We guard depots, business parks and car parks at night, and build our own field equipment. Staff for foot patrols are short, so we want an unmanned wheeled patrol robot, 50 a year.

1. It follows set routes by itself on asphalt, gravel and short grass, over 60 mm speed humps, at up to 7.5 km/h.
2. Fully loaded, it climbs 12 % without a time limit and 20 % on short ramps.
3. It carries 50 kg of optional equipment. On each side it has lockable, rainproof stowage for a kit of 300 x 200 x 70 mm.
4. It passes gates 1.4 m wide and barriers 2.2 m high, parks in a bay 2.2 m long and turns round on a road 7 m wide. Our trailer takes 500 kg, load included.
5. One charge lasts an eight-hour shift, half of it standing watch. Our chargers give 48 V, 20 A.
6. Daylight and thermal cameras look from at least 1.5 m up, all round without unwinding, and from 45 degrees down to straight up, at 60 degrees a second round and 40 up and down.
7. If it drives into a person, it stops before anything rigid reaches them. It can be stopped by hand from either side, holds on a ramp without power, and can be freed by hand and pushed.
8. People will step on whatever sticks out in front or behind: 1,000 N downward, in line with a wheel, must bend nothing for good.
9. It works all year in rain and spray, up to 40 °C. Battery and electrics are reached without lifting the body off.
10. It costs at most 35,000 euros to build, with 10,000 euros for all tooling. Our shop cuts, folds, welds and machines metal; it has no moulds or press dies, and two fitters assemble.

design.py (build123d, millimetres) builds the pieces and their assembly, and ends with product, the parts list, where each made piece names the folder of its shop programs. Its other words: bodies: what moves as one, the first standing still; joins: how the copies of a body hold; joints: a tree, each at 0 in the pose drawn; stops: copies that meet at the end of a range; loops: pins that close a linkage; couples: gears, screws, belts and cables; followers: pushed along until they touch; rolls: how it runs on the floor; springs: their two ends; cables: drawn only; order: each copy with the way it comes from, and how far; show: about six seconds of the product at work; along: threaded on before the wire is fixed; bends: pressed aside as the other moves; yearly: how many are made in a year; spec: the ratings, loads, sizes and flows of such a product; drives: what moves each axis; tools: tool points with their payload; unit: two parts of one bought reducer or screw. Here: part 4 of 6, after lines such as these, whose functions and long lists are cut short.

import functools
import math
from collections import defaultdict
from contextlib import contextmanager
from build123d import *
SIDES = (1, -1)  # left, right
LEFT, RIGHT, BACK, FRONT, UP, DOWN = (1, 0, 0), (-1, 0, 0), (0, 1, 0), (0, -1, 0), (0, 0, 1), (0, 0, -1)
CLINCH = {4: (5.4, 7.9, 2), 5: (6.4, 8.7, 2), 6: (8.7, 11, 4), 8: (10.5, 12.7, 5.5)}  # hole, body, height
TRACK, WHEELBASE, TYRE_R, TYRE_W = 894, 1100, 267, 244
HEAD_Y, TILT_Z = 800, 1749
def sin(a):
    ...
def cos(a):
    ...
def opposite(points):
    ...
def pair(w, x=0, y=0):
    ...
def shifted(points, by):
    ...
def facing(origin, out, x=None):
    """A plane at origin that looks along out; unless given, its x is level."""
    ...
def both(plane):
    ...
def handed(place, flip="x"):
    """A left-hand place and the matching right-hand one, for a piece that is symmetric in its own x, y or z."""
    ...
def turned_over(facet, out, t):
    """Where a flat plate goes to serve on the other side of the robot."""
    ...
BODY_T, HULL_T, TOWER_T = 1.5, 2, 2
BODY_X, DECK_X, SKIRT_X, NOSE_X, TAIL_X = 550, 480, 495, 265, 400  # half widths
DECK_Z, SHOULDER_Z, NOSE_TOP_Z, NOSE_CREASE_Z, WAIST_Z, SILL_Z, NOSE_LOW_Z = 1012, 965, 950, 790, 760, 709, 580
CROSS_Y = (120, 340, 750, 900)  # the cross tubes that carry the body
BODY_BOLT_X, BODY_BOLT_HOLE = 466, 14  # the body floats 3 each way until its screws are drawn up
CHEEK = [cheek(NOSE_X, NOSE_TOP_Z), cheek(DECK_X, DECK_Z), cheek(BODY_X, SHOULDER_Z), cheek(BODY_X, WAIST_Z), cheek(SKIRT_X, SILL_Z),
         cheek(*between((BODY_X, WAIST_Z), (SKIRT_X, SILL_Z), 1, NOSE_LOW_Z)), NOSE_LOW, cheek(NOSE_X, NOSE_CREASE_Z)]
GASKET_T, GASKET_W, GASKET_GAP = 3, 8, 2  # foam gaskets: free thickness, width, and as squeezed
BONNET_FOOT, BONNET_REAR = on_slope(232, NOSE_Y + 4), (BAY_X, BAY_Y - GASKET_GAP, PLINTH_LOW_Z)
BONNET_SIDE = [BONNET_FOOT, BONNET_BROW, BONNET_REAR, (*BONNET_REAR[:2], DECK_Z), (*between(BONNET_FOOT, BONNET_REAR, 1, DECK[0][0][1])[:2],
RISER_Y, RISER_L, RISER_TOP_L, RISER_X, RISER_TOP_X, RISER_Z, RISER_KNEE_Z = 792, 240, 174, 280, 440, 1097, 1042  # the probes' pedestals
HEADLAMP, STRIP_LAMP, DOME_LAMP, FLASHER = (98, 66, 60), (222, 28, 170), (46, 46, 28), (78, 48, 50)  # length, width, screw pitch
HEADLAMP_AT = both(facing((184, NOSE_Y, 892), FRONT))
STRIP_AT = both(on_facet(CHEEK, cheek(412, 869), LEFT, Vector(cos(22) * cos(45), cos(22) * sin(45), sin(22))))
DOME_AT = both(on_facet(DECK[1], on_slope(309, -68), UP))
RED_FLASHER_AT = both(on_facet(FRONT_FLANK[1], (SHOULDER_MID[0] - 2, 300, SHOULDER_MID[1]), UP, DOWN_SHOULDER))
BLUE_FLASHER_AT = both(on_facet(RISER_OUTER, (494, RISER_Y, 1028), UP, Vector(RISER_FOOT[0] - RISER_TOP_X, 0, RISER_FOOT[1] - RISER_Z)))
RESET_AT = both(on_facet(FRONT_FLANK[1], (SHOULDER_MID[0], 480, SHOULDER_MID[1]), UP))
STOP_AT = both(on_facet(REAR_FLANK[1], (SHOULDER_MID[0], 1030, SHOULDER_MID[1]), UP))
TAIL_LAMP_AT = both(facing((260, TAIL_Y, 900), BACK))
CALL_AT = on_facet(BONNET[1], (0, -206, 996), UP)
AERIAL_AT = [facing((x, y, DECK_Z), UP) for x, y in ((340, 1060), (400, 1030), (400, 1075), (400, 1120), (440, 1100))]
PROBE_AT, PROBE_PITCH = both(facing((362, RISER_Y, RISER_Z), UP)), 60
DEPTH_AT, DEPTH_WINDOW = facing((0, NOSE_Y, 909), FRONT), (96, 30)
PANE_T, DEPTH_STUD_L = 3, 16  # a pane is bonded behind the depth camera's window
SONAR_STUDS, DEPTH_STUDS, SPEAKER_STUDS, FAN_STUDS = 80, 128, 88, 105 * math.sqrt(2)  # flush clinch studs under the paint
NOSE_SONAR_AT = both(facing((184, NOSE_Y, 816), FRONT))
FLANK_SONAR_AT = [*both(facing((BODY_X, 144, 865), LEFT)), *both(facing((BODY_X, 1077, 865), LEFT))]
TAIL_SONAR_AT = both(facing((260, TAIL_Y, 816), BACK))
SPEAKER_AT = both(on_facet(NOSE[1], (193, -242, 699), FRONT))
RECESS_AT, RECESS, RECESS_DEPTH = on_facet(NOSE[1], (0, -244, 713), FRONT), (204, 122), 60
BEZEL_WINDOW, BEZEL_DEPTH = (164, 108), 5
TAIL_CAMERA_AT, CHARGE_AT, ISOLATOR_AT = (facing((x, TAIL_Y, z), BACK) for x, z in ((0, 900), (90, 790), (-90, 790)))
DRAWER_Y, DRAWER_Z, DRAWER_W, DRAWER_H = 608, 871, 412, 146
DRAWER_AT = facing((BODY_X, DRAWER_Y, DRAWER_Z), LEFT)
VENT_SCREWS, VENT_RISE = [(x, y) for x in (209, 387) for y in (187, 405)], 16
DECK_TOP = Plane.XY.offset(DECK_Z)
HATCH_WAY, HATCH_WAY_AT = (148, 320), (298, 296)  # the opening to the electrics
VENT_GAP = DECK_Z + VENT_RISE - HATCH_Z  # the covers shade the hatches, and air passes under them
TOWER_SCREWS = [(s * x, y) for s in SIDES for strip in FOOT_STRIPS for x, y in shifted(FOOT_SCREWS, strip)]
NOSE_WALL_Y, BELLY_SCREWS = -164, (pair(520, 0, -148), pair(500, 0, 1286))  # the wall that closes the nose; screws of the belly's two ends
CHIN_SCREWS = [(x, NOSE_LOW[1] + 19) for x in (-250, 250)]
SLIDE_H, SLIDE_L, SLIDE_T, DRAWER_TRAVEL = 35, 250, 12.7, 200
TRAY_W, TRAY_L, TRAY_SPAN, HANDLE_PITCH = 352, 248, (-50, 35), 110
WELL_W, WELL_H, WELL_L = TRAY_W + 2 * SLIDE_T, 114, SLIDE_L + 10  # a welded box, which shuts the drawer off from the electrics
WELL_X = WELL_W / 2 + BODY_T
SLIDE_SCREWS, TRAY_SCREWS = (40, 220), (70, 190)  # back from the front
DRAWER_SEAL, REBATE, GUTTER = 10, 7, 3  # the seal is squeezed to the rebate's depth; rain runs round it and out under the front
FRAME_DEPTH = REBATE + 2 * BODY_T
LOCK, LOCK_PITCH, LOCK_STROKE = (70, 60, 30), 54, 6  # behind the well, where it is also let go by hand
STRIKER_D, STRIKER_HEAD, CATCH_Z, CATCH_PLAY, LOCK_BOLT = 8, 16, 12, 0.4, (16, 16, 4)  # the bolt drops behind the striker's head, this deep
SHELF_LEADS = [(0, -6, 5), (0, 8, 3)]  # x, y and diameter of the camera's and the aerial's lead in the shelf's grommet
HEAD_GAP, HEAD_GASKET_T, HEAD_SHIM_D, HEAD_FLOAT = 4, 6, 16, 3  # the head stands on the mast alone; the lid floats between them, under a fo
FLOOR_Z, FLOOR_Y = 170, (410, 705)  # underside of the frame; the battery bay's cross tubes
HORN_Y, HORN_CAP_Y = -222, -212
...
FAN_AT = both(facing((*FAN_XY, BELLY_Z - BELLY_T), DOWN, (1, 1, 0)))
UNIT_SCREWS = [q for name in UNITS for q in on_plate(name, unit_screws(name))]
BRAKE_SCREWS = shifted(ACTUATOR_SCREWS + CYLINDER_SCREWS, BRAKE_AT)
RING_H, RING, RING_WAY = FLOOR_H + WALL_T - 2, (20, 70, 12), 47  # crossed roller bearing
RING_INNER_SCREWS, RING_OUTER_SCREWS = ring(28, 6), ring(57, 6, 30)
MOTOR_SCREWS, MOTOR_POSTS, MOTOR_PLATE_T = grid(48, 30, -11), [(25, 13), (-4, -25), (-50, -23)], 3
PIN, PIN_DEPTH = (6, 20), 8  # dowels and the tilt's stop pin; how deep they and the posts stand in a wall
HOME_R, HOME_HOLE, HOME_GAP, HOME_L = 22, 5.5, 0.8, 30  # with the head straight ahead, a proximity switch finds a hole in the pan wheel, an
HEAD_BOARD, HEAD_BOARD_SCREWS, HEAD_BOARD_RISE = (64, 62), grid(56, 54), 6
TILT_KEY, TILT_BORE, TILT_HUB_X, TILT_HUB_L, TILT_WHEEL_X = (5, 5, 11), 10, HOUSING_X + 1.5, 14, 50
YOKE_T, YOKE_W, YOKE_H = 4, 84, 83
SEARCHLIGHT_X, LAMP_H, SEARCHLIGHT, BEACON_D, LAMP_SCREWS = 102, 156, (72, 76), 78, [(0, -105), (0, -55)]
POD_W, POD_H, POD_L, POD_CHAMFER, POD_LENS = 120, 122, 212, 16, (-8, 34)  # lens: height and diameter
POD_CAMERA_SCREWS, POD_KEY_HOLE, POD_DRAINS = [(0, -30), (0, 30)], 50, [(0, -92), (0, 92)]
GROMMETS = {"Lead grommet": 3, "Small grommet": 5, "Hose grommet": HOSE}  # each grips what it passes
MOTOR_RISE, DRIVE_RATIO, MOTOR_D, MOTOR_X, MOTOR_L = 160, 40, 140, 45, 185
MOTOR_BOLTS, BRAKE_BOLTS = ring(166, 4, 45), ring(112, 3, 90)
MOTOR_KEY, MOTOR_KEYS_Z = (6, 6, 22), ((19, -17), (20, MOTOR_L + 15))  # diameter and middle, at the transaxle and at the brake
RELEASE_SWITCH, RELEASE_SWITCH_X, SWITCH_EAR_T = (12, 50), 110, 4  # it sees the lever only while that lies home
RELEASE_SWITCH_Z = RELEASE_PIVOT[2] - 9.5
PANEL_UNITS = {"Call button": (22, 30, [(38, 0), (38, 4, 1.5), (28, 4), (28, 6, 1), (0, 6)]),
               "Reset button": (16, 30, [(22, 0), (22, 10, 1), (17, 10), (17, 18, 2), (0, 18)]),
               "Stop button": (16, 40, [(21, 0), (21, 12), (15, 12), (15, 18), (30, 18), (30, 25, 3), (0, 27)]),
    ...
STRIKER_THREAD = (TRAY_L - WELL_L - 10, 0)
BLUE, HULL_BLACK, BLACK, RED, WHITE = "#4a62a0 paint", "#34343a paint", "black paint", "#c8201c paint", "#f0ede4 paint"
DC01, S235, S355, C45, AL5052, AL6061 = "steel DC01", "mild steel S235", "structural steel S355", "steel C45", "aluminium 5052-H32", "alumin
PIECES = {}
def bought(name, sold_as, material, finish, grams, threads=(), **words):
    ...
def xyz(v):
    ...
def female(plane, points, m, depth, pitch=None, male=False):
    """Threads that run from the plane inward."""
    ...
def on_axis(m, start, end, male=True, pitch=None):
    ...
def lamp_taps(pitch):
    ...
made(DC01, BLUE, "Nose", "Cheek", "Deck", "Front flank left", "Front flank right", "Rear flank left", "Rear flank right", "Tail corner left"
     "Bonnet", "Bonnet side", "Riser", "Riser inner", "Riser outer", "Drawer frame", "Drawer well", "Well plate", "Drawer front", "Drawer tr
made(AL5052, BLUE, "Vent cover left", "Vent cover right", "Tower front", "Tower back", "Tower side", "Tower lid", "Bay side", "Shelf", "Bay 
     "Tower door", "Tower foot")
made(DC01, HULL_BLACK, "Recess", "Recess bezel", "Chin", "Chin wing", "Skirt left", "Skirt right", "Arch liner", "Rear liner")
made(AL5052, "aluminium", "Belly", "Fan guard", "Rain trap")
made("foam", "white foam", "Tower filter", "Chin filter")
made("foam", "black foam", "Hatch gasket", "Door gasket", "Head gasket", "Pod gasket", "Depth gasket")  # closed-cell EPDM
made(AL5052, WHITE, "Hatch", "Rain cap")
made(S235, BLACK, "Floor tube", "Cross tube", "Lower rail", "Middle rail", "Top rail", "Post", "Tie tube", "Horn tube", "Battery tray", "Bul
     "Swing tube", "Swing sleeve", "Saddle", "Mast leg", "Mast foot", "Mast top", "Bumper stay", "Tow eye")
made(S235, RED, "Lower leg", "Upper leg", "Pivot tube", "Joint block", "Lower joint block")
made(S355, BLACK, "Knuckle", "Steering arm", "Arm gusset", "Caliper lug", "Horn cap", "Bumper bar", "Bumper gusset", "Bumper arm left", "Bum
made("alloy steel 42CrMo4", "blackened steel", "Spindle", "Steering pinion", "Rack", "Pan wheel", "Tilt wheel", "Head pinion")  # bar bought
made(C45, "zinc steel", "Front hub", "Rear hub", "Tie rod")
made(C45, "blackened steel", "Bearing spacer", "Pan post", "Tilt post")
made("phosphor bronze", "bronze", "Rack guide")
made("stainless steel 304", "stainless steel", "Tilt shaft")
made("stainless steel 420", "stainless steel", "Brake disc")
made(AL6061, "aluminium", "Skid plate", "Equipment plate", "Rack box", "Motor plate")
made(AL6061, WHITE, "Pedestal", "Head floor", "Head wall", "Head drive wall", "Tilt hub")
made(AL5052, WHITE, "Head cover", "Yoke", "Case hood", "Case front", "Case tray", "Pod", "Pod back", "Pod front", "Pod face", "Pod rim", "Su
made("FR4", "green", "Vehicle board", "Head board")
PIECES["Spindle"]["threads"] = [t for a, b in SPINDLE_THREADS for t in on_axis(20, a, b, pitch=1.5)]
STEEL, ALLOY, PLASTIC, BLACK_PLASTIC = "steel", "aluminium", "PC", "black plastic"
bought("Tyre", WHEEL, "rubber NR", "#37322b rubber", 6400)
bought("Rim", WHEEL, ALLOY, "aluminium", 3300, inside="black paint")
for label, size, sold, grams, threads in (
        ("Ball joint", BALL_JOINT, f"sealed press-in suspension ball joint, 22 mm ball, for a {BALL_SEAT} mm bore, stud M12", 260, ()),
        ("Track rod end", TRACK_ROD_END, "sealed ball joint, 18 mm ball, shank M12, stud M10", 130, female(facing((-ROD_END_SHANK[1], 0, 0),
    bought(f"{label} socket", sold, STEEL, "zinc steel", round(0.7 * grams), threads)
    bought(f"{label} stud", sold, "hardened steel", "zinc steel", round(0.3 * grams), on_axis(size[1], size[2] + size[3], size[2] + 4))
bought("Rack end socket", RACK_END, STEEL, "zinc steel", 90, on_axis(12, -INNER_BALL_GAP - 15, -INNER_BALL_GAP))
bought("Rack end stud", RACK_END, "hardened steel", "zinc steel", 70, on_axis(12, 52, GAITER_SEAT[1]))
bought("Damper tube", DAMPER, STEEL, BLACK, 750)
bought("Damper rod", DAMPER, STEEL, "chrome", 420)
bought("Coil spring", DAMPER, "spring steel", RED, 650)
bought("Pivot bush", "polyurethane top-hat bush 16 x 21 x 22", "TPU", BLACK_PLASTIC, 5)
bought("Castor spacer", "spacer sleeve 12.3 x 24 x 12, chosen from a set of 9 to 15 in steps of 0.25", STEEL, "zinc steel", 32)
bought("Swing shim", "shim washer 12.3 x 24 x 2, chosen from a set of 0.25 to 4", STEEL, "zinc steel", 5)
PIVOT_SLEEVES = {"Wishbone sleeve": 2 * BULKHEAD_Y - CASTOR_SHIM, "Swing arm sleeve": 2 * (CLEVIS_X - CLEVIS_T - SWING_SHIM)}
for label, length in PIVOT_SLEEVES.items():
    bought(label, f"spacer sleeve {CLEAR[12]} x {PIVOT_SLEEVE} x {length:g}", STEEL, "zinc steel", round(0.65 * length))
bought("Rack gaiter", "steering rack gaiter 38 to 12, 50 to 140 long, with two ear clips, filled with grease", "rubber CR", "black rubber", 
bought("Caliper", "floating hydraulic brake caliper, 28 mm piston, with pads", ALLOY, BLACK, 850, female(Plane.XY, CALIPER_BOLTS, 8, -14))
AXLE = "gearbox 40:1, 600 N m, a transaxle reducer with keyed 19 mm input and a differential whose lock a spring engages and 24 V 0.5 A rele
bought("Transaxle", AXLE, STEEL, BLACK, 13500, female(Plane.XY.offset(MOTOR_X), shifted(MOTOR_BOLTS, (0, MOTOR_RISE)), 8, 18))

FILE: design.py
for label, grams in (("Half shaft left", 3300), ("Half shaft right", 5100)):
    bought(label, AXLE, "hardened steel", "steel", grams, on_axis(20, REAR_NUT_X + 27, REAR_NUT_X - 2, pitch=1.5))
bought("Input shaft", AXLE, "hardened steel", "steel", 1500)
MOTOR = "brushless motor 48 V 2 kW 3000 rpm, 6.4 N m, 13 N m peak, with encoder, keyed shaft at both ends"
bought("Traction motor", MOTOR, ALLOY, "aluminium", 7500, female(Plane.XY.offset(MOTOR_L), BRAKE_BOLTS, 6, 14))
bought("Traction rotor", MOTOR, STEEL, "steel", 4000)
for label, grams in (("Parking brake", 2700), ("Brake hub", 400), ("Release lever", 200)):
    bought(label, "spring-applied brake 12 N m, 24 V 30 W, keyed hub 20, 128 x 48, with varistor, on in 15 ms, with latching hand release and a bracket for its switch", STEEL, "zinc steel", grams)
bought("Release switch", "inductive safety switch M12 x 50, 24 V, two channels, 4 mm, IP67", "stainless steel 304", "stainless steel", 30, on_axis(RELEASE_SWITCH[0], -RELEASE_SWITCH[1], 0, pitch=1))
SERVO = "servo worm gear motor 48 V 400 W 20:1, 37 N m, 75 rpm, with absolute encoder and CAN driver"
bought("Steering servo", SERVO, ALLOY, "dark grey paint", 3400)
bought("Steering servo shaft", SERVO, STEEL, "steel", 600)
bought("Brake actuator", "electric ball-screw linear actuator 24 V 60 W, 1000 N, 40 mm/s, stroke 20, with potentiometer and a return spring that runs it home without current", ALLOY, "aluminium", 1300)
bought("Brake push rod", PIECES["Brake actuator"]["bought"], STEEL, "chrome", 160)
bought("Master cylinder", "tandem master cylinder 19.05 with reservoir", ALLOY, BLACK, 750)
bought("Master piston", PIECES["Master cylinder"]["bought"], ALLOY, "aluminium", 80)
bought("Contact edge", f"safety contact edge {EDGE_H} x {EDGE_DEPTH} x {BAR_L} on its rail, 8k2, trips after 3 of its {EDGE_CRUSH} mm of travel", "rubber EPDM", "#4a484c rubber", 850, female(Plane.XY, EDGE_SCREWS, 5, -9))
bought("Tube plug", "tube plug 30 x 30", "HDPE", BLACK_PLASTIC, 6)
for label, leads in GLANDS.items():
    bought(label, f"split cable gland grommet for a 50 mm hole, grips leads of {', '.join(str(d) for _, _, d in leads)} mm", "rubber EPDM", "black rubber", 20)
for label, bore in GROMMETS.items():
    bought(label, f"split rubber grommet for a 12 mm hole, bore {bore}", "rubber EPDM", "black rubber", 1)
bought("Pod plug", "blind grommet for a 50 mm hole", "rubber EPDM", "black rubber", 10)
bought("Drain plug", "snap-in drain and breather grommet for a 12 mm hole, with non-return flap", "rubber EPDM", "black rubber", 1)
bought("Lid screw", "button head sealing screw M4 x 10 with O-ring", "stainless steel 304", "stainless steel", 1.4, on_axis(4, -10, 0))
bought("Drawer seal", f"hollow EPDM sponge seal, D profile {DRAWER_SEAL} x {DRAWER_SEAL}, self-adhesive, 1040 long, 60 N/m", "foam", "black foam", 35)
for label in ("Front seal", "Rear seal"):
    bought(label, f"closed-cell EPDM foam tape {SEAL_W} x {GASKET_T}, self-adhesive, 1400 long", "foam", "black foam", 15)
for label, length, grams in (("Side seal", 980, 4), ("Bonnet seal", 420, 2)):
    bought(label, f"closed-cell EPDM foam tape {GASKET_W} x {GASKET_T}, self-adhesive, {length} long", "foam", "black foam", grams)
bought("Body washer", "steel washer {1} x {0} x {2}".format(*BODY_WASHER), STEEL, "zinc steel", 7)
PIECES["Horn washer"] = {"bought": "ISO7089 M10"}
bought("Body screw", "socket screw M8 x 16 with captive washer 24 x 2", STEEL, "zinc steel", 19, on_axis(8, -16, 0))
PIECES["Pin"] = {"bought": "ISO2338 {}x{}".format(*PIN)}
bought("End cap", "sealing end cap VK {} x {}, rubber-covered".format(*END_CAP), "rubber NBR", "black rubber", 5)
bought("Shelf grommet", f"split cable gland grommet for a 30 mm hole, grips leads of {', '.join(str(d) for _, _, d in SHELF_LEADS)} mm", "rubber EPDM", "black rubber", 6)
bought("Hose tie", "cable tie 7.6 x 300, UV-stable", "PA6", BLACK_PLASTIC, 3)
for label, size in (("Axle key", AXLE_KEY), ("Motor key", MOTOR_KEY), ("Steering key", STEER_KEY), ("Tilt key", TILT_KEY)):
    bought(label, "parallel key DIN 6885 A {} x {} x {}".format(*size), C45, "steel", round(math.prod(size) * 0.0074, 1))
for number in BEARINGS:
    PIECES[f"Bearing {number} inner"], PIECES[f"Bearing {number} outer"] = {"bought": f"BEARING {number}"}, {"bought": f"BEARING {number}"}
for m in RIVET_NUT:
    bought(f"Rivet nut M{m}", f"blind rivet nut M{m}, flat head, sheet 0.5-3, steel", STEEL, "zinc steel", m - 1, on_axis(m, -RIVET_NUT[m][2] / 2, -RIVET_NUT[m][2], False))
bought("Clinch nut M8", "self-clinching nut M8", STEEL, "zinc steel", 3.5, on_axis(8, CLINCH[8][2], -0.9, False))
PIECES["Clinch stud"] = {"bought": "STUD M4x10", "finish": BLUE}
PIECES["Long clinch stud"] = {"bought": f"STUD M4x{DEPTH_STUD_L}", "finish": BLUE}
for m, pitch, grams in ((5, 0.5, 0.8), (8, 1, 2), (12, 1, 4), (16, 1, 4), (22, 1, 6)):
    bought(f"Panel nut M{m}", f"panel nut M{m} x {pitch}", "brass", "nickel", grams, on_axis(m, 0, 4, False, pitch))
SPACERS = {"Vent spacer": (12, 6.4, VENT_GAP), "Hatch washer": (12, 6.4, GASKET_GAP), "Mast shim": (HEAD_SHIM_D, 8.4, MAST_SHIM), "Slip ring spacer": (6, 3.2, HEAD_BOARD_RISE),
           "Board spacer": (6, 3.2, BOARD_RISE), "Head board spacer": (6, 3.2, HEAD_BOARD_RISE), "Shaft washer": (22, 5.3, 3), "Lid washer": (8, 4.3, GASKET_GAP), "Depth spacer": (8, 4.3, PANE_T + GASKET_GAP)}
for label, (outer, inner, length) in SPACERS.items():
    bought(label, f"spacer sleeve {inner} x {outer} x {length}", ALLOY, "aluminium", round((outer ** 2 - inner ** 2) * length * 0.0021, 1))

bought("Battery", "sealed lithium iron phosphate battery 48 V 80 Ah, IP65, with handle, management board, thermistors and short-circuit cut-off, 100 A, 200 A peak", STEEL, "dark grey paint", 46000)
for label, sold, finish, grams in (
        ("Computer", "fanless industrial computer 24 V 60 W with audio amplifier", "dark grey paint", 3200), ("Vision computer", "fanless vision computer 12 V 25 W", BLACK, 1000),
        ("Ethernet switch", "industrial Ethernet switch, 12 ports, 12 V 6 W, with a booster for 60 W of PoE", "grey paint", 500), ("Radio router", "4G and WLAN router with satellite receiver, 12 V 10 W", BLACK, 600),
        ("Inertial unit", "inertial unit RS232, 5 V 1 W", "orange paint", 110), ("Traction controller", "brushless motor controller 48 V 120 A, CAN", "aluminium", 2100),
        ("Precharge unit", "precharge relay 48 V with 47 ohm 50 W resistor, coil 24 V", "aluminium", 150), ("Lidar box", "interface box of the lidar, with fuse, 12 V and Ethernet sockets", BLACK_PLASTIC, 110),
        ("Contactor", "contactor 48 V 150 A, coil 24 V, with mirror contact", BLACK_PLASTIC, 550), ("Main fuse", "fuse 125 A in holder", BLACK_PLASTIC, 140), ("Branch fuses", "three 58 V bolt-in fuses of 25 A in a holder", BLACK_PLASTIC, 120),
        ("Converter 24 V", "DC converter 48 V to 24 V 25 A", "aluminium", 750), ("Converter 12 V", "DC converter 48 V to 12 V 15 A", "aluminium", 520),
        ("Safety relay", "two-channel safety relay 24 V with dry-contact and contact edge inputs, radio stop, and outputs of 8 A that open in 15 ms, one of them delayed", "yellow plastic", 380), ("Fuse box", "blade fuse box, 48 V, 24 V and 12 V rails, 12 ways", BLACK_PLASTIC, 280),
        *[(f"{side} terminals", "plug-in terminal block for the body harness, 10 ways", "grey plastic", 120) for side in ("Left", "Right")]):
    bought(label, sold, PLASTIC if "plastic" in finish else ALLOY, finish, grams)
bought("Headlamp", "sealed LED headlamp 24 V 10 W", ALLOY, "#d9d6d4 paint", 130, lamp_taps(HEADLAMP[2]))
bought("Headlamp lens", PIECES["Headlamp"]["bought"], PLASTIC, "#a9a8ac plastic", 10)
bought("Strip lamp", "red LED strip lamp 24 V 3 W, brass inserts", PLASTIC, "#ff4a1e plastic", 60, lamp_taps(STRIP_LAMP[2]))
bought("Dome base", "LED dome lamp 24 V 2 W, brass inserts", PLASTIC, BLACK_PLASTIC, 20, lamp_taps(DOME_LAMP[2]))
bought("Dome", PIECES["Dome base"]["bought"], PLASTIC, "#f6fbe6 plastic", 25)
for colour in ("Red", "Blue"):
    bought(f"{colour} flasher", f"{colour.lower()} LED flasher 24 V 6 W", ALLOY, "white paint", 90, lamp_taps(FLASHER[2]))
    bought(f"{colour} flasher lens", PIECES[f"{colour} flasher"]["bought"], PLASTIC, {"Red": "#d8382a", "Blue": "#4a68d8"}[colour] + " plastic", 30)
    bought(f"{colour} flasher pad", PIECES[f"{colour} flasher"]["bought"], "rubber EPDM", "black rubber", 2)
bought("Probe", "weather and gas probe in a louvred shield, 24 V 1 W, RS485, brass inserts", "ASA", "#f1e9e0 plastic", 520, lamp_taps(PROBE_PITCH))
bought("Satellite aerial", "satellite patch aerial 43 x 43, brass inserts", PLASTIC, "#55564e plastic", 60, lamp_taps(DOME_LAMP[2]))
bought("Nose camera", "sealed wide-angle network camera with base gasket, IP67, PoE 4 W", ALLOY, BLACK, 380, lamp_taps(DOME_LAMP[2]))
bought("Sonar", "sealed ultrasonic ranger with face gasket, 24 V 0.5 W, RS485", PLASTIC, BLACK_PLASTIC, 35)
bought("Depth camera", "depth camera USB 5 V 3 W", ALLOY, BLACK, 150)
bought("Depth pane", "coated glass window 112 x 46 x 3, clear to infrared", "glass", "#1c1a22 plastic", 39)
bought("Speaker", "waterproof speaker 68 mm with rim gasket, 8 ohm 15 W", STEEL, BLACK, 190)
bought("Fan", "fan with brushless motor and finger guard, 120 x 120 x 25, 24 V 3.6 W", "PBT-GF30", BLACK_PLASTIC, 110)
bought("Fan rotor", PIECES["Fan"]["bought"], "PBT-GF30", BLACK_PLASTIC, 50)
bought("Microphones", "four-microphone array USB 5 V", PLASTIC, BLACK_PLASTIC, 25)
for label, sold, finish, grams in (
        ("Call button", "lit push button 22 mm, 24 V", "white plastic", 45), ("Reset button", "push button 16 mm, 1 NO", "#d0605a plastic", 20), ("Stop button", "sealed emergency stop switch for a 16 mm hole, 30 mm mushroom, two NC contacts", "red plastic", 35),
        ("Aerial", "whip aerial 106 mm", BLACK_PLASTIC, 15), ("Tail camera", "network reversing camera, PoE 2 W", BLACK_PLASTIC, 45), ("Charging socket", "charging socket 48 V 20 A with cap", BLACK_PLASTIC, 50), ("Isolator", "battery isolator switch 48 V 150 A", "red plastic", 160)):
    bought(label, sold, PLASTIC, finish, grams, on_axis(PANEL_UNITS[label][0], -PANEL_UNITS[label][1], 0, pitch=1))
bought("Handle", "bow handle 10 x 110 with round feet", "stainless steel 304", "chrome", 135, lamp_taps(HANDLE_PITCH))
SLIDE = "ball-bearing drawer slide 35 x 250 with end stops and hold-in detent, not separable, 25 kg"
bought("Slide rail", SLIDE, STEEL, "zinc steel", 170, female(Plane((TRAY_W / 2 + SLIDE_T, 0, 0), DOWN, LEFT), [(z, 0) for z in SLIDE_SCREWS], 4, 4.7))
bought("Slide runner", SLIDE, STEEL, "zinc steel", 80, female(Plane((TRAY_W / 2, 0, 0), DOWN, LEFT), [(z, 0) for z in TRAY_SCREWS], 4, -6))
SLAM_LOCK = "electric slam lock, 24 V 6 W, its sprung bolt drawn by a gear motor, locked without current, holds 1500 N, with door contact, face gasket and hand release"
bought("Drawer lock", SLAM_LOCK, "zinc alloy", "zinc alloy", 240, lamp_taps(LOCK_PITCH))
bought("Lock bolt", SLAM_LOCK, "hardened steel", "zinc steel", 8)
bought("Striker", f"striker pin M{STRIKER_D} x 1 for a slam lock", "hardened steel", "zinc steel", 24, on_axis(STRIKER_D, *STRIKER_THREAD, pitch=1))
LIDAR = "16-channel lidar 102 x 81 with its spin motor, 12 V 10 W"
bought("Lidar base", LIDAR, ALLOY, "aluminium", 330, on_axis(6, 0, 10, False))
bought("Lidar window", LIDAR, PLASTIC, "#10386a plastic", 40)
bought("Lidar cap", LIDAR, ALLOY, "aluminium", 170)
bought("Lidar rotor", LIDAR, ALLOY, BLACK, 460)
CAMERA = "network bullet camera with four lamps and visor, PoE 12 W"
bought("Tower camera", CAMERA, ALLOY, "#2c2a2a paint", 1100)
bought("Tower camera optics", CAMERA, "glass", "#77767a plastic", 15)
bought("Camera lamp", CAMERA, PLASTIC, "white plastic", 1)
RING_BEARING = "sealed crossed roller slewing ring 20 x 70 x 12 with screw holes"
bought("Pan bearing outer", RING_BEARING, "bearing steel", "ground steel", 205)
bought("Pan bearing inner", RING_BEARING, "bearing steel", "ground steel", 85, female(Plane.XY.offset(RING[2]), RING_INNER_SCREWS, 3, RING[2]))
for label, sold in (("Pan", "30 rpm, 1.8 N m"), ("Tilt", "20 rpm, 3.5 N m")):
    bought(f"{label} motor", f"self-locking worm gear motor 24 V {sold}, 58 x 40, shaft 8 mm, with encoder", "zinc alloy", "zinc alloy", 400, female(Plane.XY, MOTOR_SCREWS, 4, 6))
    bought(f"{label} motor shaft", PIECES[f"{label} motor"]["bought"], STEEL, "steel", 19)
bought("Slip ring", "capsule slip ring 16 mm with flange, 24 V 8 A, RS485 and two Ethernet lines", PLASTIC, BLACK_PLASTIC, 30)
bought("Home switch", "inductive proximity switch M5 x 30, 24 V, NPN, 1.5 mm", "stainless steel 304", "stainless steel", 6, on_axis(5, -HOME_L, 0, pitch=0.5))
bought("Tilt seal", "shaft seal 20 x 28 x 4", "rubber NBR", "black rubber", 2)
for label, sold, finish in (("Searchlight", "LED searchlight 24 V 20 W", "#b9b7ba plastic"), ("Beacon", "yellow LED warning projector 24 V 15 W", "#e6dc10 plastic")):
    bought(label, sold, ALLOY, "#6b696c paint" if label == "Searchlight" else BLACK, 750, female(Plane.XY.offset(YOKE_H + TOWER_T), LAMP_SCREWS, 4, -9))
    bought(f"{label} lens", sold, PLASTIC, finish, 12)
POD_CAMERAS = {"Zoom camera": 130, "Thermal camera": 90}
for label, sold, grams in (("Zoom camera", "30 x zoom network camera block, PoE 8 W", 520), ("Thermal camera", "thermal network camera 640 x 512, PoE 4 W", 420)):
    bought(label, sold, ALLOY, BLACK, grams, female(Plane.XY.offset(TOWER_T - POD_H / 2), POD_CAMERA_SCREWS, 4, -9))
bought("Zoom window", "coated glass window 50 x 2", "glass", "#1c1a22 plastic", 10)
bought("Thermal window", "germanium window 50 x 2", "glass", "#2a2426 plastic", 21)


# ---------------------------------------------------------------- assembly, in its order
# Every screw, set screw and plain nut goes in with medium threadlocker.
PLACES, BODIES, JOINS, STEPS = defaultdict(list), {"frame": []}, [], [[]]
HERE, OUTWARD = Location(), [LEFT, RIGHT]
STANDARD = {"Cap screw": "ISO4762", "Button screw": "ISO7380", "Bolt": "ISO4017", "Set screw": "ISO4026", "Nut": "ISO4032", "Thin nut": "ISO4035", "Lock nut": "ISO10511", "Clinch nut": "CLINCH"}


def put(names, places=HERE, way=UP, travel=60, body="frame", onward=None):
    """Adds copies and their steps. Several names are the parts of one unit, each with its body. A way of 1 or -1 is along the copy's own z.
    Lists of ways and bodies go round the places; onward gives the further moves from the end of the first. Returns the copies of the first name."""
    listed = lambda v: v if isinstance(v, list) else [v]
    names, first = names if isinstance(names, tuple) else (names,), []
    for k, place in enumerate(listed(places)):
        plane, unit = place if isinstance(place, Plane) else Plane(place), []
        to, of = (v[k % len(v)] for v in (listed(way), listed(body)))
        for name, owner in zip(names, of if isinstance(of, tuple) else [of] * len(names)):
            name, shift = name if isinstance(name, tuple) else (name, HERE)
            PLACES[name].append(plane.location * shift)
            unit.append(f"{name}-{len(PLACES[name])}")
            BODIES.setdefault(owner, []).append(unit[-1])
        step = {"put": unit, "from": xyz(plane.z_dir * to if to in SIDES else Vector(to).normalized()), "travel": travel}
        if onward:
            move = Vector(step["from"]) * travel
            STEPS[-1].append({"put": unit, "path": [xyz(m) for m in (move, *onward(plane.origin + move)) if Vector(m).length > 0.01]})
        elif first and len(names) == 1 and STEPS[-1][-1]["from"] == step["from"]:
            STEPS[-1][-1]["put"] += unit
        else:
            STEPS[-1].append(step)
        first.append(unit[0])
    return first


@contextmanager
def group(name, way=UP, travel=100, path=None, **words):
    STEPS.append([])
    yield
    steps = STEPS.pop()
    STEPS[-1] += [{"group": name, "steps": steps}, {"put": ["@" + name], **({"path": path} if path else {"from": xyz(Vector(way).normalized()), "travel": travel}), **words}]


def join(kind, some, *others):
    """Pairs the copies of two lists; the shorter goes round."""
    for other in others:
        JOINS.extend([some[k % len(some)], other[k % len(other)], kind] for k in range(max(len(some), len(other))))
    return some


def weld(some, *others):
    return join("weld", some, *others)


def spots(planes, points=((0, 0),)):
    planes = planes if isinstance(planes, list) else [planes]
    return [(p.location if isinstance(p, Plane) else p) * Pos(*q) for q in points for p in planes]


def behind(seats, t):
    """The far face of a wall of that thickness, looking away from it."""
    return [Plane(s.origin - s.z_dir * t, s.x_dir, -s.z_dir) for s in (seats if isinstance(seats, list) else [seats])]


def within(frame, plane):
    return Plane((frame.location if isinstance(frame, Plane) else frame) * (plane.location if isinstance(plane, Plane) else plane))


def fasten(kind, size, planes, points=((0, 0),), body="frame", travel=None, onward=None):
    """Screws or nuts that bear on the planes and come in along their z."""
    name = f"{kind} {size}".strip()
    PIECES.setdefault(name, {"bought": f"{STANDARD.get(kind)} {size}", "finish": "zinc steel"})
    return put(name, spots(planes, points), 1, travel or (float(size.split("x")[1]) + 2 if "nut" not in kind.lower() else 22), body, onward)


def clinch(m, planes, points, host, body="frame"):
    return join("press", fasten("Clinch nut", f"M{m}", planes, points, body, 6), host)  # the sheet flows into the nut's undercut


def rivet_nuts(m, planes, points, host):
    return join("crimp", fasten("Rivet nut", f"M{m}", planes, points), host)


def bearing(number, place, way, inner, outer, travel=40):
    put((f"Bearing {number} inner", f"Bearing {number} outer"), place, way, travel, (inner, outer))
    return [[f"Bearing {number} {part}-{len(PLACES[f'Bearing {number} inner'])}"] for part in ("inner", "outer")]


def from_below(q):
    """The way out of the body shell: over the front sill or a drawer's well, and down between the sills."""
    reach, z = 330 if q.Y < 50 else 210 if abs(q.Y - DRAWER_Y) < WELL_X or q.Z > DRAWER_Z + WELL_H / 2 else 400, max(q.Z, WAIST_Z)
    return [(0, 0, z - q.Z), (min(max(q.X, -reach), reach) - q.X, min(max(q.Y, -30), 1150) - q.Y, 0), (0, 0, NOSE_LOW_Z - 60 - z)]


def from_riser(q):
    return [(0, 0, SHOULDER_Z - q.Z), *from_below(Vector(q.X, q.Y, SHOULDER_Z))]


def sideways(q, travel=60):
    return [(math.copysign(travel, q.X), 0, 0)]


def lamps(names, seats, pitch, t=BODY_T, travel=8, onward=from_below):
    put(names, seats, 1, 20)
    fasten("Button screw", "M4x6", behind(seats, t), pair(pitch), travel=travel, onward=onward)


def panel_units(name, seats):
    put(name, seats, 1, PANEL_UNITS[name][1] + 2)
    fasten("Panel nut", f"M{PANEL_UNITS[name][0]}", behind(seats, BODY_T), travel=PANEL_UNITS[name][1] + 2, onward=from_below)


def along_y(x, y, z):
    return Pos(x, y, z) * Rot(0, 0, 90)


def upright(x, y, z):
    return Pos(x, y, z) * Rot(0, 90, 0)


def sided(word):
    return [f"left {word}", f"right {word}"]


ACROSS_Y = lambda y: Plane((0, y, 0), LEFT, FRONT)  # a flat piece drawn in x and z
FLOOR = facing((0, 0, FLOOR_Z), DOWN, RIGHT)
POST_Z = (LOW_Z + RAIL_Z) / 2
with group("frame"):  # MIG fillet welds in a jig
    floor = put("Floor tube", [Pos(0, y, LOW_Z) for y in FLOOR_Y])
    tray = weld(put("Battery tray", Pos(0, BATTERY_Y, FLOOR_Z)), floor)
    low_rails = weld(put("Lower rail", [along_y(s * LOW_X, middle(LOW_SPAN), LOW_Z) for s in SIDES], FRONT), floor[:1])
    posts = weld(put("Post", [upright(s * RAIL_X, y, POST_Z) for s in SIDES for y in FLOOR_Y]), floor)
    tie = weld(put("Tie tube", Pos(0, FLOOR_Y[0], MID_Z), FRONT), posts[::2])
    mid_rails = weld(put("Middle rail", [along_y(s * MID_X, middle(MID_SPAN), MID_Z) for s in SIDES], FRONT), tie)
    bulkheads = [weld(put("Bulkhead", ACROSS_Y(y), FRONT, 360), low_rails, mid_rails)[0] for y in (BULKHEAD_Y + BULKHEAD_T, -BULKHEAD_Y)]
    top_rails = put("Top rail", [along_y(s * RAIL_X, middle(RAIL_SPAN), RAIL_Z) for s in SIDES])
    weld(top_rails, bulkheads[:1], bulkheads[1:], posts[::2], posts[1::2])
    tail_tie = weld(put("Tie tube", Pos(0, REAR_HORN_Y, RAIL_Z)), top_rails)
    drop = weld(put("Post", upright(0, REAR_HORN_Y, POST_Z), BACK), tail_tie)
    horns = weld(put("Horn tube", Pos(0, HORN_Y, LOW_Z), FRONT), low_rails) + weld(put("Horn tube", Pos(0, REAR_HORN_Y, LOW_Z), BACK), drop)
    weld(put("Horn cap", [facing((s * HORN_L / 2, y, 0), (s, 0, 0)) for s in SIDES for y in HORN_CAPS_Y], 1), horns)
    weld(put("Tow eye", Plane((0, REAR_HORN_Y + TUBE / 2, TOW_Z), BACK, LEFT), BACK), drop)
    cross = put("Cross tube", [Pos(0, y, CROSS_Z) for y in CROSS_Y])
    weld(cross, top_rails[:1], top_rails[1:])
    LUGS = [s * ((EYE_W + EYE_LUG_T) / 2 + EYE_PLAY) for s in SIDES]
    weld(put("Damper lug", [q for y in LUGS for q in handed(ACROSS_Y(FRONT_TOP.Y + y), "z")], OUTWARD), top_rails)
    weld(put("Eye lug", [Plane((s * RAIL_X + x, REAR_TOP.Y, REAR_TOP.Z), FRONT, LEFT) for x in LUGS for s in SIDES], DOWN), top_rails)
    weld(put("Clevis", [Pos(s * RAIL_X, SWING_Y, SWING_Z) for s in SIDES], BACK), posts[1::2])
    rivet_nuts(6, FLOOR, [(s * BODY_BOLT_X, y) for s in SIDES for y in FLOOR_Y], floor)
    rivet_nuts(6, FLOOR, [(-s * LOW_X, y) for y in SKID_Y for s in SIDES], low_rails)
    STAY_BOLTS = [pair(2 * end.X, 0, end.Y) for end in STAY_ENDS]
    for points, tube in zip(STAY_BOLTS, (floor[1:], horns[1:])):
        rivet_nuts(8, FLOOR, points, tube)
    rivet_nuts(8, Plane.XY.offset(CROSS_Z + TUBE / 2), [(s * PLATE_BOLT_X, y) for s in SIDES for y in CROSS_Y], cross)
    clinch(6, FLOOR, opposite(shifted(BATTERY_BOLTS, (0, BATTERY_Y))), tray)

RACK_AT = Plane((0, RACK_Y, RACK_Z), DOWN, LEFT)
RACK_ENDS = both(facing(TIE_INNER, LEFT))
TIE_AT = both(facing(TIE_INNER, TIE_OUTER - TIE_INNER))
PINION_AT = within(STEER_AT, Rot(0, 0, 90))
with group("steering gear", path=[[0, -PINION_END - 6, 0], [420, 0, 0]]):
    rack_box = put("Rack box", STEER_AT)
    front_rings = bearing(6001, STEER_AT.offset(-RACK_DEPTH - 24), BACK, "pinion", "frame", 60)
    GUIDES = both(facing((RACK_BOX[0] / 2, RACK_Y, RACK_Z), LEFT))
    guides = join("press", put("Rack guide", GUIDES, 1), rack_box)
    put("Rack", RACK_AT, LEFT, 260, "rack")
    pinion = put("Steering pinion", PINION_AT, BACK, 70, "pinion")
    rear_rings = bearing(6002, STEER_AT.offset(-BEARINGS[6002][2]), BACK, "pinion", "frame", 100)
    join("press", pinion, front_rings[0], rear_rings[0])
    join("press", rack_box, front_rings[1], rear_rings[1])
    join("press", put("End cap", behind(STEER_AT, RACK_BOX[1]), 1, 12), rack_box)
    join("press", put("Steering key", within(PINION_AT, Plane((4, 0, STEER_KEY_Z), UP, LEFT)), 1, 10, "pinion"), pinion)
    for k, rod in enumerate(sided("tie rod")):
        put(("Rack end socket", ("Rack end stud", RACK_ENDS[k].location.inverse() * TIE_AT[k].location)), RACK_ENDS[k], 1, 20, ("rack", rod))
        join("press", put("Rack gaiter", GUIDES[k], 1, 130), guides[k:k + 1])
        put("Thin nut M12", behind(TIE_AT[k].offset(((TIE_OUTER - TIE_INNER).length - TIE_ROD_L) / 2), 0), -1, 30, rod)
SERVO_AT = STEER_AT.offset(BULKHEAD_T)
put(("Steering servo", ("Steering servo shaft", Rot(0, 0, 90))), SERVO_AT, BACK, 80, ("frame", "pinion"))
fasten("Cap screw", "M6x25", SERVO_AT.offset(8), RACK_BOX_SCREWS)
put("Shaft washer", SERVO_AT.offset(SERVO_SHAFT[1]), 1, 10, "pinion")
fasten("Button screw", "M5x12", SERVO_AT.offset(SERVO_SHAFT[1] + 3), body="pinion")


def pivot_sleeve(name, middles):
    put(name, spots(middles, [(0, 0, -PIVOT_SLEEVES[name] / 2)]), 1, PIVOT_SLEEVES[name] + 5)


def wishbone(k, which, arm, length, run, block_name):
    """Pivot tube, two legs and the block, TIG welded in a jig; then its bushes. Returns the block."""
    body, at = sided(f"{which} arm")[k], handed(arm, "y")[k]
    splay = leg_of(run)[1]
    tube = put("Pivot tube", within(at, Plane.XZ), UP, 60, body)
    legs = weld(put(f"{which.title()} leg", [within(at, Rot(90 - 90 * s, 0, 0) * Pos(0, LEG_FOOT_Y) * Rot(0, 0, -splay)) for s in SIDES], tuple(within(at, HERE).x_dir), 60, body), tube)
    boss = weld(put(block_name, within(at, Pos(length, 0)), 1, 60, body), legs)
    if which == "upper":
        weld(put("Eye lug", [within(at, Plane((length - DAMPER_REACH, y, BLOCK_T / 2 + EYE_RISE), LEFT, FRONT)) for y in LUGS], UP, 40, body), boss)
    join("press", put("Pivot bush", [within(at, facing((0, s * PIVOT_L / 2, 0), (0, s, 0))) for s in SIDES], 1, 30, body), tube)
    pivot_sleeve("Wishbone sleeve", within(at, Plane.XZ))
    return boss


def disc_on(axle, body):
    put("Brake disc", axle.offset(HUB_X), -1, 20, body)
    fasten("Button screw", "M6x16", behind(axle.offset(HUB_X), DISC_T), DISC_SCREWS, body)


def caliper_on(seat, body):
    """seat has its x rearward and its z outward."""
    put("Caliper", seat.offset(CALIPER_X), tuple(-seat.x_dir), 60, body)
    fasten("Cap screw", "M8x20", behind(seat.offset(CALIPER_X), CALIPER_LUG_T), CALIPER_BOLTS, body)


KNUCKLES = handed(KNUCKLE_PLACE, "y")
FRONT_AXLES = [Plane(a) for a in handed(KNUCKLE_PLACE * Plane.YZ.location, "y")]

for k, (knuckle_body, wheel_body, rod) in enumerate(zip(sided("knuckle"), sided("front wheel"), sided("tie rod"))):
    axle, on = FRONT_AXLES[k], lambda place, flip="y": Plane(handed(KNUCKLE_PLACE * place, flip)[k])
    with group(sided("corner")[k], tuple(TIE_AT[k].z_dir), 120):
        knuckle = put("Knuckle", KNUCKLES[k], body=knuckle_body)
        steering_arm = weld(put("Steering arm", on(Pos(0, 0, STEER_ARM_TOP - STEER_ARM_T / 2), "z"), BACK, 30, knuckle_body), knuckle)
        gussets = [on(Plane((middle(WEB_X), KNUCKLE_W / 2, STEER_ARM_TOP - STEER_ARM_T * (s < 0)), BACK, (s, 0, 0)).location, "z") for s in SIDES]
        weld(put("Arm gusset", gussets, tuple(Plane(KNUCKLE_PLACE).y_dir), 40, knuckle_body), knuckle, steering_arm)
        weld(put("Caliper lug", on(Plane.YZ.offset(CALIPER_X - CALIPER_LUG_T / 2).location), FRONT, 30, knuckle_body), knuckle)
        for which, arm, length, run, block_name, x, s in (("lower", LOWER_ARM, LOWER_L, LOWER_RUN, "Lower joint block", LOWER_BALL_X, -1), ("upper", UPPER_ARM, UPPER_L, UPPER_RUN, "Joint block", UPPER_BALL_X, 1)):
            arm_body, at = sided(f"{which} arm")[k], Plane(handed(arm, "y")[k])
            stud, socket = on(Pos(x, 0, s * BALL_RISE) * Rot(90 + 90 * s, 0, 0)), within(at, Pos(length, 0) * Rot(90 + 90 * s, 0, 0))
            with group(sided(f"{which} wishbone")[k], tuple(-stud.z_dir), 40):
                boss = wishbone(k, which, arm, length, run, block_name)
                join("press", put(("Ball joint socket", ("Ball joint stud", socket.location.inverse() * stud.location)), socket, 1, 32, (arm_body, knuckle_body)), boss)
            fasten("Lock nut", "M12", stud.offset(STUD_RISE + LUG_T), body=knuckle_body, travel=18)
        join("press", put("Spindle", axle, 1, 40, knuckle_body), knuckle)
        with group(sided("front hub")[k], tuple(axle.z_dir), 100):
            hub_copy = put("Front hub", axle, body=wheel_body)
            join("press", bearing(6205, axle.offset(HUB_X), -1, knuckle_body, wheel_body)[1], hub_copy)
            put("Bearing spacer", axle, 1, 70, knuckle_body)
            join("press", bearing(6204, axle.offset(OUTER_BEARING_X), 1, knuckle_body, wheel_body)[1], hub_copy)
            disc_on(axle, wheel_body)
        fasten("Lock nut", "M20x1.5", axle.offset(OUTER_BEARING_X + BEARINGS[6204][2]), body=knuckle_body, travel=30)
        caliper_on(axle, knuckle_body)
        fasten("Thin nut", "M20x1.5", behind(axle.offset(WEB_X[0]), 0), body=knuckle_body, travel=14)
        stud, socket = on(Pos(*TIE_BALL, TIE_Z) * Rot(180, 0, 0)), Plane(TIE_AT[k].offset((TIE_OUTER - TIE_INNER).length).origin, TIE_AT[k].z_dir, -TIE_AT[k].y_dir)
        put(("Track rod end stud", ("Track rod end socket", stud.location.inverse() * socket.location)), stud, -1, 28, (knuckle_body, rod))
        fasten("Lock nut", "M10", stud.offset(TIE_RISE + STEER_ARM_T), body=knuckle_body, travel=16)
        rod_at = TIE_AT[k].offset((TIE_OUTER - TIE_INNER).length / 2)
        put("Thin nut M12", rod_at.offset(TIE_ROD_L / 2), -1, 30, rod)
        put("Tie rod", rod_at, -1, 30, rod)
PIECES["Thin nut M12"] = {"bought": "ISO4035 M12"}
for (x, z), s in ((LOWER_PIVOT, 1), (UPPER_PIVOT, -1)):
    put("Castor spacer", both(facing((x, s * BULKHEAD_Y, z), (0, -s, 0))), OUTWARD, 40)
    fasten("Bolt", "M12x250", both(facing((x, s * (BULKHEAD_Y + BULKHEAD_T), z), (0, s, 0))))
    fasten("Lock nut", "M12", both(facing((x, -s * (BULKHEAD_Y + BULKHEAD_T), z), (0, -s, 0))), onward=sideways)


def dampers(end, eye, top, pin, way):
    seats = handed(Plane(eye, Vector(pin).cross(top - eye), top - eye), "y")
    for k, seat in enumerate(seats):
        tube, rod = sided(f"{end} damper tube")[k], sided(f"{end} damper rod")[k]
        put(("Damper tube", "Damper rod", "Coil spring"), seat, way[k], 70, (tube, rod, rod))
    eye_bolts(eye, pin, sided("upper arm") if end == "front" else "swing arm")


def eye_bolts(centre, pin, body="frame"):
    outer = EYE_W / 2 + EYE_PLAY + EYE_LUG_T
    fasten("Bolt", "M10x45", both(facing(centre + Vector(pin) * outer, pin)), body=body)
    fasten("Lock nut", "M10", both(facing(centre - Vector(pin) * outer, -Vector(pin))), body=body, travel=14)


dampers("front", FRONT_EYE, FRONT_TOP, FRONT, [(1, 0, 0.3), (-1, 0, 0.3)])
eye_bolts(FRONT_TOP, FRONT)

AXLE_AT = facing((0, WHEELBASE, TYRE_R), LEFT)
REAR_AXLES = [Plane(a) for a in handed(AXLE_AT, "y")]
MOTOR_AT = facing((MOTOR_X, WHEELBASE, TYRE_R + MOTOR_RISE), LEFT)
with group("rear axle", path=[[0, 20, -20], [0, 0, -620]]):
    arms = put("Swing tube", [along_y(s * RAIL_X, middle(SWING_SPAN), SWING_Z) for s in SIDES], body="swing arm")
    weld(put("Tie tube", Pos(0, SWING_TIE_Y, SWING_Z), body="swing arm"), arms)
    sleeves = weld(put("Swing sleeve", both(facing((RAIL_X, SWING_Y, SWING_Z), LEFT)), 1, 60, "swing arm"), arms)
    SADDLES = [Plane.XY.shift_origin((s * RAIL_X, WHEELBASE, 0)).offset(TYRE_R + PAD_Z) for s in SIDES]
    weld(put("Saddle", SADDLES, DOWN, 30, "swing arm"), arms)
    weld(put("Eye lug", [Plane((s * RAIL_X + x, REAR_EYE.Y, REAR_EYE.Z), BACK, LEFT) for x in LUGS for s in SIDES], UP, 30, "swing arm"), arms)
    join("press", put("Pivot bush", [facing((s * RAIL_X + e * SWING_SLEEVE / 2, SWING_Y, SWING_Z), (e, 0, 0)) for e in SIDES for s in SIDES], 1, 30, "swing arm"), sleeves)
    pivot_sleeve("Swing arm sleeve", both(facing((RAIL_X, SWING_Y, SWING_Z), LEFT)))
    dampers("rear", REAR_EYE, REAR_TOP, LEFT, [1, 1])
    put(("Transaxle", "Half shaft left", ("Half shaft right", Rot(180, 0, 0)), ("Input shaft", Pos(0, MOTOR_RISE))), AXLE_AT, DOWN, 260, ("swing arm", *sided("rear wheel"), "traction rotor"))
    fasten("Bolt", "M10x20", behind(SADDLES, 10), SADDLE_BOLTS, "swing arm")
    with group("traction motor", LEFT, 40):
        put(("Traction motor", "Traction rotor"), MOTOR_AT, body=("swing arm", "traction rotor"))
        join("press", put("Motor key", [within(MOTOR_AT, Plane((d / 2 - 3.5, 0, z), UP, LEFT)) for d, z in MOTOR_KEYS_Z], 1, 10, "traction rotor"), ["Traction rotor-1"])
    fasten("Cap screw", "M8x25", MOTOR_AT.offset(12), MOTOR_BOLTS, "swing arm")
    BRAKE_SEAT = MOTOR_AT.offset(MOTOR_L)
    put(("Parking brake", "Brake hub", "Release lever"), BRAKE_SEAT, 1, 32, ("swing arm", "traction rotor", "release lever"))
    fasten("Cap screw", "M6x60", MOTOR_AT.offset(MOTOR_L + 48), BRAKE_BOLTS, "swing arm")
    RELEASE_EAR = within(BRAKE_SEAT, Pos(RELEASE_SWITCH_X, 0))
    fasten("Panel nut", "M12", RELEASE_EAR.offset(SWITCH_EAR_T), body="swing arm", travel=8, onward=lambda q: [(0, 0, 40)])
    put("Release switch", RELEASE_EAR.offset(RELEASE_SWITCH_Z), -1, 30, "swing arm")
    fasten("Panel nut", "M12", behind(RELEASE_EAR, 0), body="swing arm", travel=30)
    for k, (axle, wheel_body) in enumerate(zip(REAR_AXLES, sided("rear wheel"))):
        join("press", put("Axle key", within(axle, Plane((8.5, 0, HUB_X + 28), UP, LEFT)), 1, 10, wheel_body), [f"Half shaft {('left', 'right')[k]}-1"])
        with group(sided("rear hub")[k], tuple(axle.z_dir), 100):
            put("Rear hub", axle, body=wheel_body)
            disc_on(axle, wheel_body)
        fasten("Lock nut", "M20x1.5", axle.offset(REAR_NUT_X), body=wheel_body, travel=30)
        caliper_on(axle, "swing arm")
put("Swing shim", [q for s in SIDES for q in both(facing((RAIL_X + s * PIVOT_SLEEVES["Swing arm sleeve"] / 2, SWING_Y, SWING_Z), (s, 0, 0)))], DOWN, 50)
fasten("Bolt", "M12x90", both(facing((RAIL_X + CLEVIS_X, SWING_Y, SWING_Z), LEFT)))
fasten("Lock nut", "M12", both(facing((RAIL_X - CLEVIS_X, SWING_Y, SWING_Z), RIGHT)))
eye_bolts(REAR_TOP, LEFT)
put("Bumper stay", handed(Plane((STAY_ENDS[0] + STAY_ENDS[1]) / 2, STAY_ENDS[1] - STAY_ENDS[0], UP).offset(FLOOR_Z - RIVET_HEAD), "y"), DOWN)
fasten("Cap screw", "M8x25", FLOOR.offset(RIVET_HEAD + STAY[1]), sum(STAY_BOLTS, []))

for ys, out in zip(HOSE_TIES, (-1, 1)):
    for s, rail in zip(SIDES, top_rails):
        ties = join("tie", put("Hose tie", [Plane((s * RAIL_X, y, RAIL_Z), (s * out, 0, 0), BACK) for y in ys]), [rail])
        STEPS[-1][-1] = {"put": ties, "in_place": "tied"}

put("Skid plate", Pos(0, 0, FLOOR_Z - RIVET_HEAD), DOWN)
fasten("Button screw", "M6x20", FLOOR.offset(RIVET_HEAD + SKID_T), [(s * LOW_X, y) for y in SKID_Y for s in SIDES])

with group("belly"):
    belly = put("Belly", Pos(0, 0, BELLY_Z - BELLY_T))
    join("press", put("Clinch stud", spots(behind(FAN_AT, 0), pair(FAN_STUDS)), -1, 12), belly)
    clinch(6, Plane.XY.offset(BELLY_Z), SKIRT_SCREWS + opposite(SKIRT_SCREWS), belly)
    weld(put("Fan guard", Pos(0, FAN_XY[1], BELLY_Z - BELLY_T), DOWN), belly)
    put(("Fan", "Fan rotor"), [seat.offset(-BELLY_T) for seat in FAN_AT], -1, 14, [("frame", fan) for fan in sided("fan")])
    fasten("Nut", "M4", behind(FAN_AT, BELLY_T + 3), pair(FAN_STUDS), travel=40)
    for name, points in (("Hose grommet", [*HOSE_WAYS, *opposite(HOSE_WAYS)]), ("Lead grommet", EDGE_WAYS), ("Drain plug", BELLY_DRAINS)):
        join("snap", put(name, spots(Pos(0, 0, BELLY_Z - BELLY_T), points), UP, 8), belly)
    for name in ("Front seal", "Rear seal"):
        join("glue", put(name, Pos(0, 0, BELLY_Z)), belly)
    put("Hatch washer", spots(Pos(0, 0, BELLY_Z), sum(BELLY_SCREWS, [])))
    join("glue", put("Side seal", spots(Pos(0, 0, BELLY_Z), pair(2 * BELLY_X - GASKET_W))), belly)
    put("Body washer", spots(Pos(0, 0, BELLY_Z), [(s * BODY_BOLT_X, y) for s in SIDES for y in CROSS_Y]))
with group("electrics"):
    plate = put("Equipment plate", Pos(0, 0, PLATE_Z))
    for name, at in zip(GLANDS, PLATE_WAYS):
        join("snap", put(name, Pos(*at, PLATE_Z), UP, 12), plate)
    for name, ((x, y, turn), _, _) in UNITS.items():
        put(name.removesuffix(" 2"), within(PLATE_TOP, Pos(x, y) * Rot(0, 0, turn)))
    fasten("Cap screw", "M5x8", PLATE_TOP.offset(3), UNIT_SCREWS)
    put(("Brake actuator", "Brake push rod"), spots(PLATE_TOP, [BRAKE_AT]), body=("frame", "brake rod"))
    put(("Master cylinder", "Master piston"), spots(PLATE_TOP, [BRAKE_AT]), body=("frame", "brake piston"))
    fasten("Cap screw", "M5x10", PLATE_TOP.offset(5), BRAKE_SCREWS)
    put("Board spacer", spots(PLATE_TOP, shifted(BOARD_SCREWS, BOARD_AT)))
    put("Vehicle board", spots(PLATE_TOP.offset(BOARD_RISE), [BOARD_AT]))
    fasten("Cap screw", "M3x16", PLATE_TOP.offset(BOARD_RISE + 1.6), shifted(BOARD_SCREWS, BOARD_AT))
fasten("Cap screw", "M8x25", PLATE_TOP, [(s * PLATE_BOLT_X, y) for s in SIDES for y in CROSS_Y[:2]])

END_FOR_END = lambda y: Pos(0, 2 * y) * Rot(0, 0, 180)
DRAWERS, LOCKS = both(DRAWER_AT), both(facing(DRAWER_AT.offset(-WELL_L).origin, RIGHT))
UNDER_DECK, ON_SILL = facing((0, 0, DECK_Z - BODY_T), DOWN, RIGHT), Plane.XY.offset(SILL_Z + BODY_T)
STUDDED = [("Sonar", NOSE_SONAR_AT + FLANK_SONAR_AT + TAIL_SONAR_AT, SONAR_STUDS), ("Speaker", SPEAKER_AT, SPEAKER_STUDS)]


def panel(name, way, studs=(), nuts=()):
    """A panel takes its clinch studs and nuts before it goes into the shell."""
    with group(name.lower(), way, 60):
        copy = put(name)
        for stud, seats, pitch in studs:
            join("press", put(stud, spots(behind(seats, 0), pair(pitch)), -1, 12), copy)
        for m, plane, points in nuts:
            clinch(m, plane, points, copy)
    return copy


def flanks(end, sonars, ys):
    return [panel(f"{end} flank {side}", OUTWARD[k], [("Clinch stud", sonars[k], SONAR_STUDS)], [(8, ON_SILL, [(SIDES[k] * BODY_BOLT_X, y) for y in ys])])[0] for k, side in enumerate(("left", "right"))]

with group("body", UP, 300):  # TIG corner welds, tight all along and ground flush
    deck = panel("Deck", UP, nuts=[(6, UNDER_DECK, VENT_SCREWS + opposite(VENT_SCREWS) + TOWER_SCREWS)])
    nose = weld(panel("Nose", FRONT, [("Clinch stud", NOSE_SONAR_AT, SONAR_STUDS), ("Long clinch stud", DEPTH_AT, DEPTH_STUDS), ("Clinch stud", SPEAKER_AT, SPEAKER_STUDS)],
                      [(6, Plane.XY.offset(NOSE_LOW_Z + BODY_T), CHIN_SCREWS)]), deck)
    tail = weld(panel("Tail", BACK, [("Clinch stud", TAIL_SONAR_AT, SONAR_STUDS)], [(6, ON_SILL, BELLY_SCREWS[1])]), deck)
    front_flanks = weld(flanks("Front", FLANK_SONAR_AT[:2], CROSS_Y[:3]), deck)
    rear_flanks = weld(flanks("Rear", FLANK_SONAR_AT[2:], CROSS_Y[3:]), deck, front_flanks)
    cheeks = weld(put("Cheek", [HERE, turned_over(CHEEK, LEFT, BODY_T)], [(1, -1, 0), (-1, -1, 0)]), deck, nose, front_flanks)
    weld(put("Tail corner left", way=(1, 1, 0)) + put("Tail corner right", way=(-1, 1, 0)), deck, tail, rear_flanks)
    bonnet = weld(weld(put("Bonnet"), deck), weld(put("Bonnet side", [HERE, turned_over(BONNET_SIDE, LEFT, BODY_T)], OUTWARD), deck))
    risers = weld(put("Riser", [HERE, END_FOR_END(RISER_Y)]), deck)
    weld(put("Riser inner", [HERE, END_FOR_END(RISER_Y)], OUTWARD[::-1], 30), risers, deck)
    weld(put("Riser outer", [HERE, END_FOR_END(RISER_Y)], 1), risers)
    recess = weld(put("Recess", RECESS_AT, -1), nose)
    weld(put("Recess bezel", RECESS_AT.offset(-BEZEL_DEPTH), 1, 20), recess)
    weld(weld(panel("Front sill", DOWN, nuts=[(6, ON_SILL, BELLY_SCREWS[0])]), cheeks), weld(put("Nose floor", way=DOWN, travel=140), nose, cheeks))
    for k, seat in enumerate(DRAWERS):
        with group(sided("well")[k], path=[xyz(seat.z_dir * -150), [0, 0, -350]]):
            well = put("Drawer well", seat)
            plates = weld(put("Well plate", [within(seat, Plane((0, s * WELL_H / 2, -(WELL_L + FRAME_DEPTH) / 2), LEFT, (0, s, 0))) for s in SIDES], 1, 20), well)
            rebate = weld(put("Drawer frame", seat, 1, 20), well, plates)
        weld(rebate, front_flanks[k:k + 1])
    lamps(("Headlamp", "Headlamp lens"), HEADLAMP_AT, HEADLAMP[2])
    lamps("Strip lamp", STRIP_AT + TAIL_LAMP_AT, STRIP_LAMP[2])
    lamps(("Dome base", "Dome"), DOME_AT, DOME_LAMP[2])
    lamps(("Red flasher", "Red flasher lens", "Red flasher pad"), RED_FLASHER_AT, FLASHER[2])
    lamps(("Blue flasher", "Blue flasher lens", "Blue flasher pad"), BLUE_FLASHER_AT, FLASHER[2], travel=85)
    lamps("Probe", PROBE_AT, PROBE_PITCH, onward=from_riser)
    lamps("Nose camera", RECESS_AT.offset(BODY_T - RECESS_DEPTH), DOME_LAMP[2])
    for name, seats in (("Call button", [CALL_AT]), ("Reset button", RESET_AT), ("Stop button", STOP_AT), ("Aerial", AERIAL_AT), ("Tail camera", [TAIL_CAMERA_AT]), ("Charging socket", [CHARGE_AT]), ("Isolator", [ISOLATOR_AT])):
        panel_units(name, seats)
    for name, seats, pitch in STUDDED:
        put(name, [s.offset(-BODY_T) for s in seats], -1, 14, onward=from_below)
        fasten("Nut", "M4", behind(seats, BODY_T + 3), pair(pitch), travel=40, onward=from_below)
    join("glue", put("Depth pane", DEPTH_AT.offset(-BODY_T), -1, 20, onward=from_below), nose, put("Depth gasket", behind(DEPTH_AT, BODY_T + PANE_T), 1, 20, onward=from_below))
    put("Depth spacer", spots(behind(DEPTH_AT, BODY_T), pair(DEPTH_STUDS)), 1, 20, onward=from_below)
    DEPTH_CAMERA_AT = DEPTH_AT.offset(-BODY_T - PANE_T - GASKET_GAP)
    put("Depth camera", DEPTH_CAMERA_AT, -1, 14, onward=from_below)
    fasten("Nut", "M4", behind(DEPTH_CAMERA_AT, 3), pair(DEPTH_STUDS), travel=40, onward=from_below)
    for k, (seat, drawer) in enumerate(zip(DRAWERS, sided("drawer"))):
        put(("Drawer lock", "Lock bolt"), LOCKS[k], 1, 10, ("frame", f"{drawer} lock"), from_below)
        fasten("Button screw", "M4x6", behind(LOCKS[k], BODY_T), pair(LOCK_PITCH), travel=WELL_L + 10)
        rails = [seat, within(seat, Rot(0, 0, 180))]
        with group(drawer, tuple(seat.z_dir), 300, aside={f"Lock bolt-{k + 1}": [0, 0, LOCK_STROKE]}):
            front = weld(put("Drawer front", seat, body=drawer), put("Drawer tray", seat, -1, 20, drawer))
            join("glue", put("Drawer seal", seat, -1, TRAY_L + 10, drawer), front)
            put("Handle", seat, 1, 20, drawer)
            fasten("Button screw", "M4x6", behind(seat, BODY_T), pair(HANDLE_PITCH), drawer)
            with group(sided("striker")[k], tuple(LOCKS[k].z_dir), 20):
                put("Striker", LOCKS[k], body=drawer)
                put(f"Panel nut M{STRIKER_D}", behind(seat, TRAY_L), -1, 20, drawer)
            fasten("Panel nut", f"M{STRIKER_D}", seat.offset(BODY_T - TRAY_L), body=drawer)
            put(("Slide rail", "Slide runner"), rails, -1, SLIDE_L + 10, ("frame", drawer))
            fasten("Button screw", "M4x6", [within(r, Plane((TRAY_W / 2 - BODY_T, 0, 0), DOWN, RIGHT)) for r in rails], [(z, 0) for z in TRAY_SCREWS], drawer)
        fasten("Button screw", "M4x6", [within(r, Plane((WELL_X, 0, 0), DOWN, LEFT)) for r in rails], [(z, 0) for z in SLIDE_SCREWS], onward=from_below)
    join("glue", put("Hatch gasket", spots(DECK_TOP, [HATCH_WAY_AT, *opposite([HATCH_WAY_AT])])), deck)
    join("glue", put("Bonnet seal", facing((0, BONNET_REAR[1], DECK_Z), BACK), 1, 20), bonnet)
fasten("Body screw", "", facing((0, 0, CROSS_Z + TUBE / 2 - TUBE_WALL), DOWN, RIGHT), [(s * BODY_BOLT_X, y) for s in SIDES for y in CROSS_Y], travel=58)
fasten("Button screw", "M6x16", BELLY_UNDER, sum(BELLY_SCREWS, []))

# The battery goes in, and is changed, with the body on
BATTERY_AT = Plane.XY.shift_origin((0, BATTERY_Y, 0)).offset(FLOOR_Z + HULL_T)
put("Battery", BATTERY_AT, LEFT, 830)
fasten("Cap screw", "M6x10", BATTERY_AT.offset(4), BATTERY_BOLTS, onward=lambda q: sideways(q, 260))
for s, side in zip(SIDES, ("left", "right")):
    with group(f"{side} skirt", (s, 0, 0), LINER_W + 100):
        weld(put(f"Skirt {side}"), put("Arch liner", Pos(s * (SKIRT_X - HULL_T - LINER_W / 2), 0), (-s, 0, 0)),
             put("Rear liner", spots(ACROSS_Y(SKIRT_Y[1]), [(s * (SKIRT_X - HULL_T - REAR_LINER_W / 2), 0)]), (-s, 0, 0)))
fasten("Button screw", "M6x20", FLOOR.offset(RIVET_HEAD + HULL_T), [(s * BODY_BOLT_X, y) for s in SIDES for y in FLOOR_Y])
fasten("Button screw", "M6x10", BELLY_UNDER.offset(HULL_T), SKIRT_SCREWS + opposite(SKIRT_SCREWS))

# The body's leads are plugged in now, through the deck's four openings
with group("mast", UP, 340):
    foot = put("Mast foot", Pos(0, MAST_Y, MAST_FOOT_Z - MAST_PLATE_T))
    legs = weld(put("Mast leg", [Plane((s * (RAIL_X + MAST_TOP_X) / 2, y, (MAST_FOOT_Z + MAST_TOP_Z) / 2), (-s * sin(MAST_LEAN), 0, cos(MAST_LEAN)), (0, -s, 0)) for s in SIDES for y in CROSS_Y[2:]]), foot)
    weld(put("Mast top", Pos(0, HEAD_Y, MAST_TOP_Z)), legs)
fasten("Cap screw", "M8x30", Plane.XY.offset(MAST_FOOT_Z), [(s * PLATE_BOLT_X, y) for s in SIDES for y in CROSS_Y[2:]])
